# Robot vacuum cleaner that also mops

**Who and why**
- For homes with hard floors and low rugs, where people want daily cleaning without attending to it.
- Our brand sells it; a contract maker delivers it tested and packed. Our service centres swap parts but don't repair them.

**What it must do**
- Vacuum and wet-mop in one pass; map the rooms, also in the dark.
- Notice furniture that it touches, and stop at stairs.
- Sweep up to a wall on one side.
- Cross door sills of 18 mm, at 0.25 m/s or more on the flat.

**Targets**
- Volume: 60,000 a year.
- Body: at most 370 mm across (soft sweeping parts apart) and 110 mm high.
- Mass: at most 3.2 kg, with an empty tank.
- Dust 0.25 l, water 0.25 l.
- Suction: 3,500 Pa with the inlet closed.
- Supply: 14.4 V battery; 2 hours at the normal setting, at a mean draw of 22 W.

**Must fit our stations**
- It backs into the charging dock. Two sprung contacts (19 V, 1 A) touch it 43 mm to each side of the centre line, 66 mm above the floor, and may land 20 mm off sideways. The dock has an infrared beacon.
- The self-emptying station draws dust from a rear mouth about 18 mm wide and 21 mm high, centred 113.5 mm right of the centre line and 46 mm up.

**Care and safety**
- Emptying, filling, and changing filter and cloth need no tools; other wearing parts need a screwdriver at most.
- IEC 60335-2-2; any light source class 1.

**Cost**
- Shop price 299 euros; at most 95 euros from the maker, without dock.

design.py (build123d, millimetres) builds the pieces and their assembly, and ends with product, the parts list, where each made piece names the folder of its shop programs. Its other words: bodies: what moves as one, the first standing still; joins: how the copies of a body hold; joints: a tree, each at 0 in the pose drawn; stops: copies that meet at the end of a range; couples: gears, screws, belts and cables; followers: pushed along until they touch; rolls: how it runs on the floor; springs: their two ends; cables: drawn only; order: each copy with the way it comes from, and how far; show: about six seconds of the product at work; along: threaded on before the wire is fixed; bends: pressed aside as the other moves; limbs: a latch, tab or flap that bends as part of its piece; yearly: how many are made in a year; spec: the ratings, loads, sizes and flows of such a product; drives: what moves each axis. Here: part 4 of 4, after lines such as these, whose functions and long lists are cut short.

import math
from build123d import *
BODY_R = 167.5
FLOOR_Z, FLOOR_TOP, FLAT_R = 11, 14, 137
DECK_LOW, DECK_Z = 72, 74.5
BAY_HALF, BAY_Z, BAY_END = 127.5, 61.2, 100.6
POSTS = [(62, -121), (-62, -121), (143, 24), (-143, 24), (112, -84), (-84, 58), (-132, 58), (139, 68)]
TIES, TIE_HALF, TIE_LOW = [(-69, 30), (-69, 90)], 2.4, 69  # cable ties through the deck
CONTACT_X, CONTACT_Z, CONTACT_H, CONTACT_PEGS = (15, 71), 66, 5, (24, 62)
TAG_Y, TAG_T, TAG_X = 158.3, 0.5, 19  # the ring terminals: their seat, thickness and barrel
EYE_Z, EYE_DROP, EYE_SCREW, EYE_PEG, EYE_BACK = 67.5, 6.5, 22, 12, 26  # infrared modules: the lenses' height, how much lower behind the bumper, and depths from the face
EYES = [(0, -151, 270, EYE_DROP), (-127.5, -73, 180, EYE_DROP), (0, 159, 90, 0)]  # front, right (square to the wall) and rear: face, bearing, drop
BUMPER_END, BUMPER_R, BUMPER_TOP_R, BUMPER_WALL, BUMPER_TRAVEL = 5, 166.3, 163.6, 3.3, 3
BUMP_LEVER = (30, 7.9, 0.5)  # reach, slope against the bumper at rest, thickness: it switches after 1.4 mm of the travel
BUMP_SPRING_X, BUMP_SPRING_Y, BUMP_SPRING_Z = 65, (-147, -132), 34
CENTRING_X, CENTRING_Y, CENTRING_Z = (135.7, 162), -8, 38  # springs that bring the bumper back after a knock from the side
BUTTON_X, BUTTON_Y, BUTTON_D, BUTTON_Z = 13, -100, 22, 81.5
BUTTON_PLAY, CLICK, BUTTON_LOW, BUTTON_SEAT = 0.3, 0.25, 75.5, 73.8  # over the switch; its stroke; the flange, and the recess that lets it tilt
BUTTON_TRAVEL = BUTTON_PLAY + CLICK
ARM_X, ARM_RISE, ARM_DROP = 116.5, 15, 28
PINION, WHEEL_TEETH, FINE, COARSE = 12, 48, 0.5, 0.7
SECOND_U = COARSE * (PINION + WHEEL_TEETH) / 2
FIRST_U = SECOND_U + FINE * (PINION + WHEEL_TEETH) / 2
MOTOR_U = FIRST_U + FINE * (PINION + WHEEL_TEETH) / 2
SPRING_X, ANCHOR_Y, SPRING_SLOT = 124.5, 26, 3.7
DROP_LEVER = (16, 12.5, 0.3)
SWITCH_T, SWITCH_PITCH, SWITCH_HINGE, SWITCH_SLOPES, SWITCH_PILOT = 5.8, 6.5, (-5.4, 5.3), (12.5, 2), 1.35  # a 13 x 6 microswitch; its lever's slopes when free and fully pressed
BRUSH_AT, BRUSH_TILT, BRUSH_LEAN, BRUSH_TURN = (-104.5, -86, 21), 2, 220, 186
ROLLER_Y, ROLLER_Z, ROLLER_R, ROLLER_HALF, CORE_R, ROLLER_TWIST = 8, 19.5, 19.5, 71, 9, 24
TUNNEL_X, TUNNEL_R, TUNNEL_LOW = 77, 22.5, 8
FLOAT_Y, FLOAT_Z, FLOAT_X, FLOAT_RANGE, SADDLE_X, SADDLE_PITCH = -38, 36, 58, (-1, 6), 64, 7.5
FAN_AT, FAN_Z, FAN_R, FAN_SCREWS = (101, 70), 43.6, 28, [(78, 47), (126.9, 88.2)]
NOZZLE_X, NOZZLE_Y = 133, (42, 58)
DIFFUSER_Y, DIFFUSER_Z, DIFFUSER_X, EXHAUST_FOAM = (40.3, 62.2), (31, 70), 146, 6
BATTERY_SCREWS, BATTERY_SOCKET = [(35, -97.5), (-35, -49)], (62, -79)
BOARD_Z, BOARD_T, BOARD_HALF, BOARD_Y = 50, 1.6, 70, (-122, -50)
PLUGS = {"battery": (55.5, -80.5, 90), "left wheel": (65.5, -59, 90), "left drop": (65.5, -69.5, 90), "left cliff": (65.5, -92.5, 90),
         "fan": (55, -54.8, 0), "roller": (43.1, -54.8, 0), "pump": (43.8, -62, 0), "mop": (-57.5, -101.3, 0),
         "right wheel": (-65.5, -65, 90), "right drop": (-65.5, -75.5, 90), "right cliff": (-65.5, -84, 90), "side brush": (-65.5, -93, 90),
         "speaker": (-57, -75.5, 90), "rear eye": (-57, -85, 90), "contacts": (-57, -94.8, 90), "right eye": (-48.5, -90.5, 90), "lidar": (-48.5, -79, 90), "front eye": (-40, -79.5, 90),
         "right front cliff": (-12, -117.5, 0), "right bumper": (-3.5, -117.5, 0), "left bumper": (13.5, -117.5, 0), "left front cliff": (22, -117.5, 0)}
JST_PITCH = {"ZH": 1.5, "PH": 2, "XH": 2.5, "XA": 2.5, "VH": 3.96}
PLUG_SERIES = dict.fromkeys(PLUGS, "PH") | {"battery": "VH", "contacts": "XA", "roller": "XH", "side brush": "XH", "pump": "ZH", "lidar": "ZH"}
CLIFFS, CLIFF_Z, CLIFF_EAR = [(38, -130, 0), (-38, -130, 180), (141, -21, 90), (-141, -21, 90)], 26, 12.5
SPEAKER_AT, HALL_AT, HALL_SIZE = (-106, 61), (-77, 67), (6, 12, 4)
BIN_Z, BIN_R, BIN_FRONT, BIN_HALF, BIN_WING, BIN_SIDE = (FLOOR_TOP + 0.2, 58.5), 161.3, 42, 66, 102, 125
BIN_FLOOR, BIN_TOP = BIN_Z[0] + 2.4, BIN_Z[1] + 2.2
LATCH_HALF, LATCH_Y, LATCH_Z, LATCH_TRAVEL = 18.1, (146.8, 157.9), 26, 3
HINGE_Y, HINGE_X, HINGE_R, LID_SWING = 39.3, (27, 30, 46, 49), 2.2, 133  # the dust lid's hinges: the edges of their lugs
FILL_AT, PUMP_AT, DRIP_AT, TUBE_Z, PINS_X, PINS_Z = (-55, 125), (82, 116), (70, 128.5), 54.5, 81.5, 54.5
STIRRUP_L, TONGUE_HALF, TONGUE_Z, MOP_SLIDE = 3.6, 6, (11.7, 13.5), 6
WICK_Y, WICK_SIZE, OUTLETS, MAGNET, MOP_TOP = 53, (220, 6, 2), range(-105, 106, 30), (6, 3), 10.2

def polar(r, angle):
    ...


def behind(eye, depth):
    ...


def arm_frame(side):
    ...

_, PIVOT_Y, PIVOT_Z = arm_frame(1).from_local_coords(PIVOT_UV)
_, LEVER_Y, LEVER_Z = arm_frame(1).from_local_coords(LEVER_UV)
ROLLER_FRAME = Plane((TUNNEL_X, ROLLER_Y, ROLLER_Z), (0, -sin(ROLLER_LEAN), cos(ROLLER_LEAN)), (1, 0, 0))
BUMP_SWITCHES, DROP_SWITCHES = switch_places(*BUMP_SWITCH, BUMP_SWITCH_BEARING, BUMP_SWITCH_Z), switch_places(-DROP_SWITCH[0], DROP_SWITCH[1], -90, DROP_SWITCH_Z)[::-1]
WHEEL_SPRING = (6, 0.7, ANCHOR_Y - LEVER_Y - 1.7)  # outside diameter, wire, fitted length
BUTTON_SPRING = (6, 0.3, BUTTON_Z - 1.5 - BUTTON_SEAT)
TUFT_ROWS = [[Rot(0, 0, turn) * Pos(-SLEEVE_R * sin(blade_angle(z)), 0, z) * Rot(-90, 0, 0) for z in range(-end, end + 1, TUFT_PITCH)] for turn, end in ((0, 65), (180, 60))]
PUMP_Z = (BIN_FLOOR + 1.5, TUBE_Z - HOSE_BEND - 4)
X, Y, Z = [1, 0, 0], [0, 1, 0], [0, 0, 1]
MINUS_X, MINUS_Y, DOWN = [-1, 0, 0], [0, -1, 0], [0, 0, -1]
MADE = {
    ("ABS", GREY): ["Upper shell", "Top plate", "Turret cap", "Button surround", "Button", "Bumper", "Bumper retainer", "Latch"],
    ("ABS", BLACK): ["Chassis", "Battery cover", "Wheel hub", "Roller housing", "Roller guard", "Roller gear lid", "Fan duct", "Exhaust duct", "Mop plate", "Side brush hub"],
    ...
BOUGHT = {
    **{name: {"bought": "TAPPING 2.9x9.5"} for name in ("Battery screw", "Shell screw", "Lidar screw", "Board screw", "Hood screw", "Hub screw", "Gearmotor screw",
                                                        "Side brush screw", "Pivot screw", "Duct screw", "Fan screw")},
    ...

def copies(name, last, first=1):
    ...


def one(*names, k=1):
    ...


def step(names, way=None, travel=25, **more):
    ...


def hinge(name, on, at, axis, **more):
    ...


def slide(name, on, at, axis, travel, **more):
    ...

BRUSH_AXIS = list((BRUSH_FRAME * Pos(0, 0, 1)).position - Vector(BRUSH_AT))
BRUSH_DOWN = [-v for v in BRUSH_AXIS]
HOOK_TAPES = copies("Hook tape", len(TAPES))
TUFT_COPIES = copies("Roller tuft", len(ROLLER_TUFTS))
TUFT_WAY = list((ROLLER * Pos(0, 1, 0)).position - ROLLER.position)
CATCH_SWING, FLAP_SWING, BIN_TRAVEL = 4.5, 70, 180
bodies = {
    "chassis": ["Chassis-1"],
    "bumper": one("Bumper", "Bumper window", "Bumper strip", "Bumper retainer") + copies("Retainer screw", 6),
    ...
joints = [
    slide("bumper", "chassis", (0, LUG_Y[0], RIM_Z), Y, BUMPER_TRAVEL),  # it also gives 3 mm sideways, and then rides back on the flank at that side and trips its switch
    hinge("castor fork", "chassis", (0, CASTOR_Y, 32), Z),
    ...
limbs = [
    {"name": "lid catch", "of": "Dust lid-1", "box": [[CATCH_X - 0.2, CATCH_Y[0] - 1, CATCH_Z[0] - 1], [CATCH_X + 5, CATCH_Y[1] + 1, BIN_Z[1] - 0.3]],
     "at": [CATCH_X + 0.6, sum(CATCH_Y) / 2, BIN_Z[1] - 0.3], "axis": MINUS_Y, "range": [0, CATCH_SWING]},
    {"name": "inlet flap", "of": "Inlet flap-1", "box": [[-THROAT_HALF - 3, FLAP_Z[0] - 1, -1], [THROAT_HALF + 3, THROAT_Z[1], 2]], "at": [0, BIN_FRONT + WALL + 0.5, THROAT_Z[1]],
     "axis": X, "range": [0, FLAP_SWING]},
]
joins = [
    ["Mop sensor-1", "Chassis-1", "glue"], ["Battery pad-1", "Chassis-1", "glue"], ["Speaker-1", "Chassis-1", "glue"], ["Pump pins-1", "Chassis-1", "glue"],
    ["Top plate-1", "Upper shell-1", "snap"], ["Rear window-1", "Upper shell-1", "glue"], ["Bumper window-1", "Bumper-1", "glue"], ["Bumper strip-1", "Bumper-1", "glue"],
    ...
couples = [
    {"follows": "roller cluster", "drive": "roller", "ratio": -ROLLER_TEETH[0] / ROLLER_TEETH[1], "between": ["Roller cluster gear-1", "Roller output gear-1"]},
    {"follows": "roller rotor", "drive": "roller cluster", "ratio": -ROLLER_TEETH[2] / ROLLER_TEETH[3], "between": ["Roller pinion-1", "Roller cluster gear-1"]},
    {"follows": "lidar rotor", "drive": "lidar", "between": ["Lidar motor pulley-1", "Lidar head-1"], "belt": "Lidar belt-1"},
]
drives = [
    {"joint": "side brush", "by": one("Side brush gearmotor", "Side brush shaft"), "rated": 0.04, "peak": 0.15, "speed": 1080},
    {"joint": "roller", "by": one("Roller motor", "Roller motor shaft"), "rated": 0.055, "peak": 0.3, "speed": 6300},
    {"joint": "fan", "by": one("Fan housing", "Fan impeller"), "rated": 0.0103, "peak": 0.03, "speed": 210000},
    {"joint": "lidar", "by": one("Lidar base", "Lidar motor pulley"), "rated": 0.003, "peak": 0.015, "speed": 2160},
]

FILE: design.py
stops = [
    {"joint": "bumper", "at": 0, "between": ["Bumper retainer-1", "Chassis-1"]}, {"joint": "bumper", "at": BUMPER_TRAVEL, "between": ["Bumper retainer-1", "Chassis-1"]},
    {"joint": "roller float", "at": FLOAT_RANGE[0], "between": ["Roller housing-1", "Chassis-1"]}, {"joint": "roller float", "at": FLOAT_RANGE[1], "between": ["Roller housing-1", "Upper shell-1"]},
    {"joint": "latch", "at": 0, "between": ["Latch-1", "Tank cover-1"]}, {"joint": "latch", "at": LATCH_TRAVEL, "between": ["Latch-1", "Container-1"]},
    *[{"joint": "dust lid", "at": at, "between": ["Dust lid-1", "Container-1"]} for at in (0, LID_SWING)],
]
springs = [{"copy": "Latch spring-1", "from": ["container", [0, 150, BIN_FLOOR]], "to": ["latch", [0, 150, LATCH_Z]]}]
followers, bends, wheel_steps = [], [["Inlet bellows-1", "Roller housing-1"], ["Inlet bellows-1", "Container-1"]], []
for k, (side, s, key) in enumerate((("left", 1, "home"), ("right", -1, "start")), 1):
    frame, out, inboard = arm_frame(s), [s, 0, 0], [-s, 0, 0]
    hood_copy, case_copy, lid_copy = (f"{side.title()} wheel {part}-1" for part in ("hood", "case", "lid"))
    arm_name, wheel, second, first, rotor = (f"{side} {part}" for part in ("arm", "wheel", "second gear", "first gear", "rotor"))
    lid_screws, motor_screws, pins = copies("Wheel lid screw", 3 * k, 3 * k - 2), copies("Wheel motor screw, thread lock", 2 * k, 2 * k - 1), copies("Gear pin", 2 * k, 2 * k - 1)
    bodies |= {arm_name: [case_copy, lid_copy, *one("Wheel motor", "Wheel bush", k=k), *lid_screws, *motor_screws, *pins], wheel: one("Output gear", "Wheel hub", "Tyre", "Hub screw", k=k),
               second: [f"Second gear-{k}"], first: [f"First gear-{k}"], rotor: one("Wheel motor shaft", "Wheel pinion", k=k),
               f"{key} button": [f"Button-{k}"], f"{key} plunger": [f"Button switch plunger-{k}"]}
    joints += [hinge(arm_name, "chassis", (s * ARM_X, PIVOT_Y, PIVOT_Z), MINUS_X, range=[0, ARM_DROP], lifted=True), hinge(wheel, arm_name, frame.origin, X),
               *[hinge(name, arm_name, frame.from_local_coords((u, 0, w)), X) for name, u, w in ((second, SECOND_U, 8), (first, FIRST_U, 5), (rotor, MOTOR_U, 0))],
               slide(f"{key} button", "chassis", (s * BUTTON_X, BUTTON_Y, 71), DOWN, BUTTON_TRAVEL),
               slide(f"{key} plunger", "chassis", (s * BUTTON_X, BUTTON_Y, BOARD_Z + 5), DOWN, CLICK)]
    couples += [{"follows": a, "drive": b, "ratio": -WHEEL_TEETH / PINION, "between": one(*pair, k=k)}
                for a, b, pair in ((second, wheel, ("Second gear", "Output gear")), (first, second, ("First gear", "Second gear")), (rotor, first, ("Wheel pinion", "First gear")))]
    followers += [{"joint": f"{key} plunger", "between": one("Button switch plunger", "Button", k=k), "toward": -1}]
    drives += [{"joint": wheel, "by": one("Wheel motor", "Wheel motor shaft", k=k), "rated": 0.22, "peak": 1.0, "speed": 510}]
    stops += [{"joint": arm_name, "at": at, "between": [case_copy, hood_copy]} for at in (0, ARM_DROP)]
    stops += [{"joint": f"{key} button", "at": 0, "between": [f"Button-{k}", "Button surround-1"]}, {"joint": f"{key} button", "at": BUTTON_TRAVEL, "between": one("Button", "Button switch plunger", k=k)}]
    springs += [{"copy": f"Wheel spring-{k}", "from": ["chassis", [s * SPRING_X, ANCHOR_Y, LEVER_Z]], "to": [arm_name, [s * SPRING_X, ANCHOR_Y - WHEEL_SPRING[2], LEVER_Z]]},
                {"copy": f"Bumper spring-{k}", "from": ["chassis", [s * BUMP_SPRING_X, BUMP_SPRING_Y[1], BUMP_SPRING_Z]], "to": ["bumper", [s * BUMP_SPRING_X, BUMP_SPRING_Y[0], BUMP_SPRING_Z]]},
                {"copy": f"Button spring-{k}", "from": ["chassis", [s * BUTTON_X, BUTTON_Y, BUTTON_SEAT]], "to": [f"{key} button", [s * BUTTON_X, BUTTON_Y, BUTTON_SEAT + BUTTON_SPRING[2]]]},
                {"copy": f"Centring spring-{k}", "from": ["chassis", [s * CENTRING_X[0], CENTRING_Y, CENTRING_Z]], "to": ["bumper", [s * CENTRING_X[1], CENTRING_Y, CENTRING_Z]]}]
    for kind, places, (_, slope, _), pusher, way in (("Bumper", BUMP_SWITCHES, BUMP_LEVER, "Bumper-1", s), ("Drop", DROP_SWITCHES, DROP_LEVER, case_copy, -s)):
        name, lever_copy = f"{side} {kind.lower()} lever", f"{kind} switch lever-{k}"
        bodies[name] = [lever_copy]
        joints += [hinge(name, "chassis", (places[k - 1] * Pos(*SWITCH_HINGE, SWITCH_T / 2)).position, [0, 0, way], range=[round(slope - end, 1) for end in SWITCH_SLOPES])]
        followers += [{"joint": name, "between": [lever_copy, pusher], "toward": -1}]
    joins += [[f"Pivot pin-{k}", hood_copy, "press"], [f"Wheel bush-{k}", case_copy, "press"],
              [*one("Wheel pinion", "Wheel motor shaft", k=k), "press"], [*one("Tyre", "Wheel hub", k=k), "overmould"], [f"Charging contact-{k}", "Upper shell-1", "stake"],
              [f"Button switch-{k}", "Main board-1", "solder"], [*one("Charging contact", "Ring terminal", k=k), "stake"], [f"Lid pin-{k}", "Container-1", "press"],
              *[[pin, case_copy, "press"] for pin in pins]]
    wheel_steps += [
        {"group": f"{side} tyre", "steps": [step(f"Wheel hub-{k}"), step(f"Tyre-{k}", out)]},
        {"group": f"{side} gearbox", "steps": [
            step(case_copy), step(f"Wheel bush-{k}", inboard), step(pins, out), step(one("Wheel motor", "Wheel motor shaft", k=k), inboard), step(motor_screws, out),
            step(f"Wheel pinion-{k}", out), step(f"First gear-{k}", out), step(f"Second gear-{k}", out), step(f"Output gear-{k}", out, 35), step(lid_copy, out), step(lid_screws, out),
            step(f"@{side} tyre", inboard), step(f"Hub screw-{k}", inboard)]},
        {"group": f"{side} wheel module", "steps": [step(hood_copy), step(one("Drop switch", "Drop switch lever", k=k), DOWN, 55), step(f"Drop switch screw-{k}", DOWN, 55),
                                                    step(f"@{side} gearbox", MINUS_Y, 110, turn={"at": [0, PIVOT_Y, PIVOT_Z], "axis": MINUS_X, "angle": 10.5}),
                                                    step(f"Pivot pin-{k}", inboard, 48), step(f"Wheel spring-{k}", Z, 20)]},
        step(f"@{side} wheel module", Z, 85)]

order = [
    step("Chassis-1"),
    {"group": "castor", "steps": [step("Castor fork-1"), step("Castor roller-1", DOWN), step("Castor axle-1", X, 40), step("Thrust washer-1", Z)]},
    step("@castor", DOWN, 35), step("Castor stem-1", Z, 30), step(copies("Cliff sensor", 4), Z), step(copies("Cliff screw", 4), Z),
    step("Counterweight-1", Z), step(copies("Counterweight screw", 2), Z), step(one("Speaker", "Mop sensor", "Pump pins"), Z),
    step(one("Side brush gearmotor", "Side brush shaft"), Z, 50), step(copies("Gearmotor screw", 2), Z),
    *wheel_steps,
    *[step(one("Bumper switch", "Bumper switch lever", k=k), Z) for k in (1, 2)], step(copies("Bumper switch screw", 2), Z),
    step(copies("Hood screw", 6), DOWN),
    {"group": "roller brush", "steps": [step("Roller core-1"), step("Roller blade-1", MINUS_X, 160),
                                        step(TUFT_COPIES[:len(TUFT_ROWS[0])], TUFT_WAY), step(TUFT_COPIES[len(TUFT_ROWS[0]):], [-v for v in TUFT_WAY]),
                                        step(one("End bearing outer", "End bearing inner"), MINUS_X), step("Roller cap-1", MINUS_X)]},
    {"group": "roller gearbox", "steps": [
        step("Roller gear case-1"), step(one("Drive bearing outer", "Drive bearing inner"), MINUS_X), step("Cluster pin-1", X), step(one("Roller motor", "Roller motor shaft"), MINUS_X),
        step(copies("Roller motor screw, thread lock", 2), X), step(one("Roller pinion", "Roller output gear"), X), step("Roller cluster gear-1", X), step("Roller gear lid-1", X), step(copies("Gear lid screw", 3), X)]},
    {"group": "roller module", "steps": [step("Roller housing-1"), step("@roller gearbox", X, 50), step(copies("Gear case screw", 2), X), step("Inlet bellows-1", Y)]},
    step("@roller module", Z, 80), step(copies("Pivot plate", 2), Z), step(copies("Pivot screw", 4), Z),
    {"group": "guard", "steps": [step("Roller guard-1"), step("Scraper-1", path=[[0, -8, 0], [0, 0, -25]])]},
    step("@roller brush", path=[[-5.9, 0, 0], [0, 0, -45]]), step("@guard", DOWN),
    {"group": "duct", "steps": [step("Fan duct-1"), step("Fan gasket-1", Z), step("Outlet gasket-1", MINUS_X)]},
    step("Duct gasket-1", Z), step("@duct", Z, 50), step(copies("Duct screw", 2), DOWN),
    {"group": "blower", "steps": [step(one("Fan housing", "Fan impeller")), step("Exhaust duct-1", X), step("Exhaust filter-1", X)]},
    step("@blower", Z, 40), step(copies("Fan screw", 2), Z),
    {"group": "board", "steps": [step("Main board-1"), *[step(one("Button switch", "Button switch plunger", k=k), Z) for k in (1, 2)]]},
    step("@board", Z, 30), step(copies("Board screw", 5), Z),
    {"group": "scanner", "steps": [step(one("Lidar base", "Lidar head", "Lidar motor pulley")), step("Lidar belt-1", in_place="wound")]},  # its maker stretches the belt over the pulleys
    {"group": "top", "steps": [
        step("Upper shell-1"), step(copies("Ring terminal", 2), DOWN), step(copies("Charging contact", 2) + ["Rear window-1"], Y), step(copies("Infrared sensor", 3), DOWN, 60), step(copies("Infrared screw", 3), Z),
        step("@scanner", DOWN, 75), step(copies("Lidar screw", 4), DOWN), step("Turret cap-1", Z), step(copies("Cap screw", 4), Z),
        step(copies("Cable tie", len(TIES)), in_place="tied")]},
    {"group": "port", "steps": [step("Port-1"), step("Port flap-1", Y, 40)]},
    {"group": "suction line", "steps": [step("Suction tube-1"), step("Tube grommet-1", along="Suction tube-1")]},
    {"group": "filter", "steps": [step("HEPA filter-1"), step("Foam filter-1", MINUS_X), step("Filter gasket-1", X)]},
    {"group": "dust lid", "steps": [step("Dust lid-1"), step("Lid seal-1", DOWN)]},
    {"group": "container", "steps": [
        step("Container-1"), step("@port", Y, 40), step(one("Pump sleeve", "Latch spring", "Pump pads", "Inlet flap"), Z, 50), step(one("Water pump", "Latch"), Z, 50), step("@suction line", Z, 50),
        step("Drip tube-1", Z, 50), step("Tank cover-1", Z), step("Fill plug-1", Z), step("@filter", Z, 50), step("@dust lid", Z), step("Lid pin-1", X), step("Lid pin-2", MINUS_X)]},
    step("@container", Y, 130),
    step("@top", Z, 70), step(copies("Shell screw", len(POSTS)), DOWN, 50),  # the shell's leads are now plugged in through the hatch
    step(copies("Button spring", 2), Z), step(copies("Button", 2), Z, 30), step("Button surround-1", Z), step("Top plate-1", Z, 35),
    step(copies("Bumper spring", 2), MINUS_Y), step("Centring spring-1", X, 35), step("Centring spring-2", MINUS_X, 35),
    {"group": "bumper", "steps": [step("Bumper-1"), step(one("Bumper window", "Bumper strip"), MINUS_Y, 170)]},
    step("@bumper", MINUS_Y, 180), step("Bumper retainer-1", DOWN), step(copies("Retainer screw", 6), DOWN),
    step("Battery pad-1", DOWN, 40), step("Battery-1", DOWN, 40), step("Battery cover-1", DOWN), step(copies("Battery screw", 2), DOWN),
    {"group": "side brush", "steps": [step(copies("Bristle tuft", 3) + ["Side brush hub-1"]), step("Side brush-1", BRUSH_AXIS)]},
    step("@side brush", BRUSH_DOWN), step("Side brush screw-1", BRUSH_DOWN),
    {"group": "mop", "steps": [step("Mop plate-1"), step(one("Mop magnet", "Mop wick"), Z), step(HOOK_TAPES, DOWN), step("Mop pad-1", DOWN)]},
    step("@mop", path=[[0, -MOP_SLIDE, 0], [0, 0, -25]]),
]


def loom(plug, d, colours, *points, ends=None, pitch=None, out=(0, 0, 7.5), rise=0):
    """Wires side by side, out of a plug of the main board and through points on the chassis, or (body, point).
    ends: the step from one terminal to the next at the far end."""
    x, y, angle = PLUGS.get(plug, (0, 0, 0))
    pitch = pitch or JST_PITCH[PLUG_SERIES[plug]]
    start = [tuple(Vector(x, y, BOARD_Z + BOARD_T + rise) + Vector(out) * k) for k in (0, 1)] if plug else []
    named = [p if isinstance(p[0], str) else ("chassis", p) for p in (*start, *points)]
    middle = [Vector(p) for _, p in named]
    legs = [(b - a).normalized() for a, b in zip(middle, middle[1:])]
    ways = [legs[0], legs[0], *[(a + b).normalized() for a, b in zip(legs[1:-2], legs[2:-1])], legs[-1], legs[-1]]
    steps = [Vector(polar(pitch, angle))] * 2
    for way in ways[2:]:
        level = way.cross(Vector(Z)) if abs(way.Z) < 0.5 else steps[-1] - way * steps[-1].dot(way)
        steps.append(level.normalized() * math.copysign(1.05 * d, level.dot(steps[-1])))
    if ends:
        steps[-2:] = [Vector(ends) * math.copysign(1, Vector(ends).dot(steps[-3]))] * 2
    colours = colours.split()
    return [{"d": d, "finish": f"{colour} plastic", "through": [[body, list(p + aside * (k - (len(colours) - 1) / 2)), list(way)] for (body, _), p, aside, way in zip(named, middle, steps, ways)]}
            for k, colour in enumerate(colours)]

# Rails. Battery 14.4 V, 5.9 A at full suction, behind a 10 A fuse and the main switch; 5 V, 1.5 A and 3.3 V, 1 A from step-down converters.
# The main switch is a MOSFET: the start button or the dock turns it on, and the controller holds it on or lets it go. Switched off, the robot draws under 0.1 mA.
# The dock's 19 V comes from the rear contacts through a fuse and a diode to the charger: 1 A, then 16.8 V, watched by the pack's thermistor. It lies before the main switch and revives a flat pack.
# The start button and the drop switches stop all motors, through the controller. A Linux module takes the lidar's data, keeps the map and has the radio.
# The controller lets the robot back only over floor that it has crossed since it was last lifted or switched on.
#   wheel motors         14.4 V, 1.4 A peak     DRV8871 bridges              5 wires, with the encoder's supply and signal
#   roller motor         14.4 V, 5.2 A stalled  low-side MOSFET              2 wires; a shunt tells a jam, and a PTC fuse trips at 2.2 A
#   side brush motor     14.4 V, 0.6 A stalled  low-side MOSFET              2 wires; likewise, at 0.4 A
#   fan                  14.4 V, 3.5 A peak     its own driver               6 wires: two for each pole, PWM and speed signal
#   pump                 5 V, 0.1 A             low-side MOSFET              2 wires to the spring pins, 2 from the pads; its winding tells that the container is in
#   lidar                5 V, 0.3 A             UART and PWM                 4 wires
#   cliff, mop sensor    3.3 V                  analogue and digital inputs  3 wires each
#   infrared             3.3 V                  analogue and digital inputs  4 wires each, with distance and beacon apart
#   bumper, drop switch  3.3 V                  inputs with pull-ups         2 wires each
#   speaker              5 V                    PAM8302A amplifier           2 wires
THIN, THICK, HIGH = 0.9, 1.4, DECK_LOW - 1.1  # diameters of signal and power wires; height of those that cross the roller's motor
PAIR, SENSOR, EYE_WIRES, LOW_EYE = "red black", "red white black", "red white yellow black", EYE_Z - EYE_DROP
MINUS_FIRST = "black red"  # a pair whose plug has minus on pin 1
cables = [
    *loom("battery", 1.8, SENSOR, (83, -80, 56), (91, -79.5, 47.5), (83, -79, 39.3), (BATTERY_SOCKET[0] + 6, BATTERY_SOCKET[1], 39), (*BATTERY_SOCKET, 39),
          ends=(0, JST_PITCH["VH"], 0), out=(17, 0, 0), rise=4.5),  # both plugs lie on their sides; with slack, so that the pack is unplugged below the robot
    *loom("roller", THICK, MINUS_FIRST, (44, -48.5, 64), (43.5, -41, 58.5), (35, -31, 54), ("roller float", (31, -20.5, 53)), ("roller float", (32, -9.7, 52.9)), ("roller float", (34.3, -9.7, 52.9)),
          ends=ROLLER_FRAME.x_dir * 18),
    *loom("fan", 1.1, "blue yellow red red black black", (56.5, -44, HIGH - 0.8), (57, -30, HIGH), (59, 0, HIGH), (65, 40, HIGH - 1), (72, 63, 68), (80, 70, 66.8), (FAN_AT[0] - 17, FAN_AT[1], 66.8)),
    *loom("pump", THIN, MINUS_FIRST, (46, -57, 68.5), (49.5, -42, HIGH), (52, 0, HIGH), (58.5, 40, 67.5), (66, 59, 64.5), (75, 82, 64.5), (PINS_X - 1, 91.5, 62.5), (PINS_X, 93.3, 57.6), (PINS_X, BAY_END - 4.4, PINS_Z), (PINS_X, BAY_END - 3.8, PINS_Z), ends=(5, 0, 0)),
    *loom(None, THIN, MINUS_FIRST, *[("container", p) for p in ((PINS_X, BIN_WING + 3.2, PINS_Z), (PINS_X, BIN_WING + 4, PINS_Z), (PINS_X, 109.5, 51.5), (PUMP_AT[0], 110.5, 45), (PUMP_AT[0], 110.5, PUMP_Z[1]))],
          ends=(3, 0, 0), pitch=5),
    *loom("lidar", THIN, "red black white yellow", (-46, -84, 67), (-38, -91, 68), (-28, -87, 66), (-23.5, -75, 63), (-21.2, -71.3, 63), (-18.9, -68, 63)),  # the shell's leads have loops that lift through the hatch
    *loom("mop", THIN, SENSOR, (-63, -100, 64.5), (-72, -86, 69), (-76, -45, 69.5), (-76, 20, 62), (-77, 52, 55), (-77, 65.5, 43), (*HALL_AT, 24), (*HALL_AT, FLOOR_TOP + HALL_SIZE[2])),
    *loom("side brush", THIN, MINUS_FIRST, (-72, -95.5, 67), (-79.5, -99, 63), (-79.5, -99, BRUSH_AT[2] + 40), ends=(-2, 4.5, 0)),
    *loom("speaker", THIN, PAIR, (-61, -68, 65.5), (-73, -45, 66), (-80, 20, 65), (-83, 42, 57), (-94, 51, 38), (-104, 60, 22), (-104, 60, FLOOR_TOP + 4), ends=(0, 4, 0)),
    *loom("rear eye", THIN, EYE_WIRES, (-57.5, -81, 66), (-59.5, -71, 68), (-67, -45, 68), *[(x, y, TIE_LOW + 0.7) for x, y in TIES], (-68, 108, 67.5), (-58, 120, 66), (-12, 122, 67),
          *[(*behind(EYES[2], EYE_BACK + k), EYE_Z) for k in (3, 0)]),
    *loom("contacts", THIN, MINUS_FIRST, (-57.5, -91, 67.5), (-59, -80, 70), (-66, -45, 70), *[(x, y, TIE_LOW + 1.9) for x, y in TIES], (-66, 108, 70.3), (-55, 117, 70), (-20, 117.5, 70), (0, 121, 70),
          (0, 142, CONTACT_Z), (0, TAG_Y - 6.5, CONTACT_Z), ends=(2 * TAG_X, 0, 0)),
    *loom("right eye", THIN, EYE_WIRES, (-52, -94, 66.5), (-64, -96, 69.5), (-78, -88, 69), (-86, -76, 65), *[(*behind(EYES[1], EYE_BACK + k), LOW_EYE) for k in (6, 0)]),
    *loom("front eye", THIN, EYE_WIRES, (-38, -85, 63), (-32, -100, 62.5), (-22, -108.5, 65), (-8, -110.5, 67.5), (1, -114.5, 65), *[(3, behind(EYES[0], EYE_BACK + k)[1], LOW_EYE) for k in (4, 0)]),
]
for side, s in (("left", 1), ("right", -1)):
    on_side = lambda *points: [(s * x, y, z) for x, y, z in points]
    terminals = lambda places: [(places[s < 0] * Pos(-2.54, y, SWITCH_T / 2)).position for y in (-8, -5)]  # COM and NO
    tail = [(f"{side} arm", arm_frame(s).from_local_coords((MOTOR_U + 9, 0, w))) for w in (-38.3, -37.3)]
    cables += [
        *loom(f"{side} wheel", THIN, "red black yellow white blue", *on_side((70, -58, 64.5), (74.3, -57, 58)), *tail),
        *loom(f"{side} drop", THIN, "green green", *on_side((72, -66, 66), (83, -48, 66), (90, -36, 64.5)), *map(tuple, terminals(DROP_SWITCHES)), ends=(0, 5.08, 0)),
        *loom(f"{side} cliff", THIN, SENSOR, *on_side((74, -89, 66), (98, -84, 55), (112, -76, 48), (127, -71.5, 45), (137.8, -58.6, 45), (141, -36, 44), (141, -21, 35), (141, -21, CLIFF_Z + 6))),
        *loom(f"{side} front cliff", THIN, SENSOR, *on_side((27, -122, 64), (36, -129, 54), (38, -130, 38), (38, -130, CLIFF_Z + 6))),
        *loom(f"{side} bumper", THIN, "green green", *on_side((13, -124, 62), (13, -136, 52), (13, -139.5, 36)), *map(tuple, terminals(BUMP_SWITCHES)), ends=(5.08, 0, 0))]

pieces = {name: {"folder": name.lower().replace(" ", "_"), "material": material, "finish": finish} for (material, finish), names in MADE.items() for name in names}
pieces["Charging contact"]["set"] = True
product = {
    "name": "Robot vacuum cleaner and mop with lidar",
    "yearly": 60000,
    "pieces": {**pieces, **BOUGHT},
    "bodies": bodies, "joins": joins, "joints": joints, "stops": stops, "couples": couples, "followers": followers, "springs": springs, "bends": bends, "limbs": limbs,
    "drives": drives, "cables": cables, "order": order,
    "rolls": {"along": MINUS_Y, "wheels": [["left wheel", "Tyre-1"], ["right wheel", "Tyre-2"], ["castor roller", "Castor roller-1"]]},
    "show": [
        {"move": {"home button": BUTTON_TRAVEL}, "seconds": 0.3},
        {"move": {"home button": 0, "lidar": 360, "side brush": 240, "roller": 360, "fan": 720}, "seconds": 0.7},
        {"move": {"roll": 300, "lidar": 1440, "side brush": 1080, "roller": 2160, "fan": 3600}, "seconds": 2.2, "steady": True},
        {"move": {"bumper": BUMPER_TRAVEL, "lidar": 1620, "side brush": 1200, "roller": 2520, "fan": 4320}, "seconds": 0.4},
        {"move": {"roll": 150, "bumper": 0, "castor fork": 180, "lidar": 2160, "side brush": 1680, "roller": 3600, "fan": 5760}, "seconds": 1.2},
        {"move": {"latch": LATCH_TRAVEL}, "seconds": 0.3},
        {"move": {"container": 100}, "seconds": 1},
    ],
    "spec": {"size": [2 * BODY_R, None, None], "grams": 2800, "volts": 14.4, "watts": 22, "run_hours": 2,
             "flows": [{"of": "air", "in": [0, ROLLER_Y + 15, TUNNEL_LOW], "out": [DIFFUSER_X + 3, sum(NOZZLE_Y) / 2, FAN_Z + 9], "open": {"inlet flap": FLAP_SWING}},
                       {"of": "water", "in": [*FILL_AT, 45], "out": [*DRIP_AT, MOP_TOP + 1]}]},
}
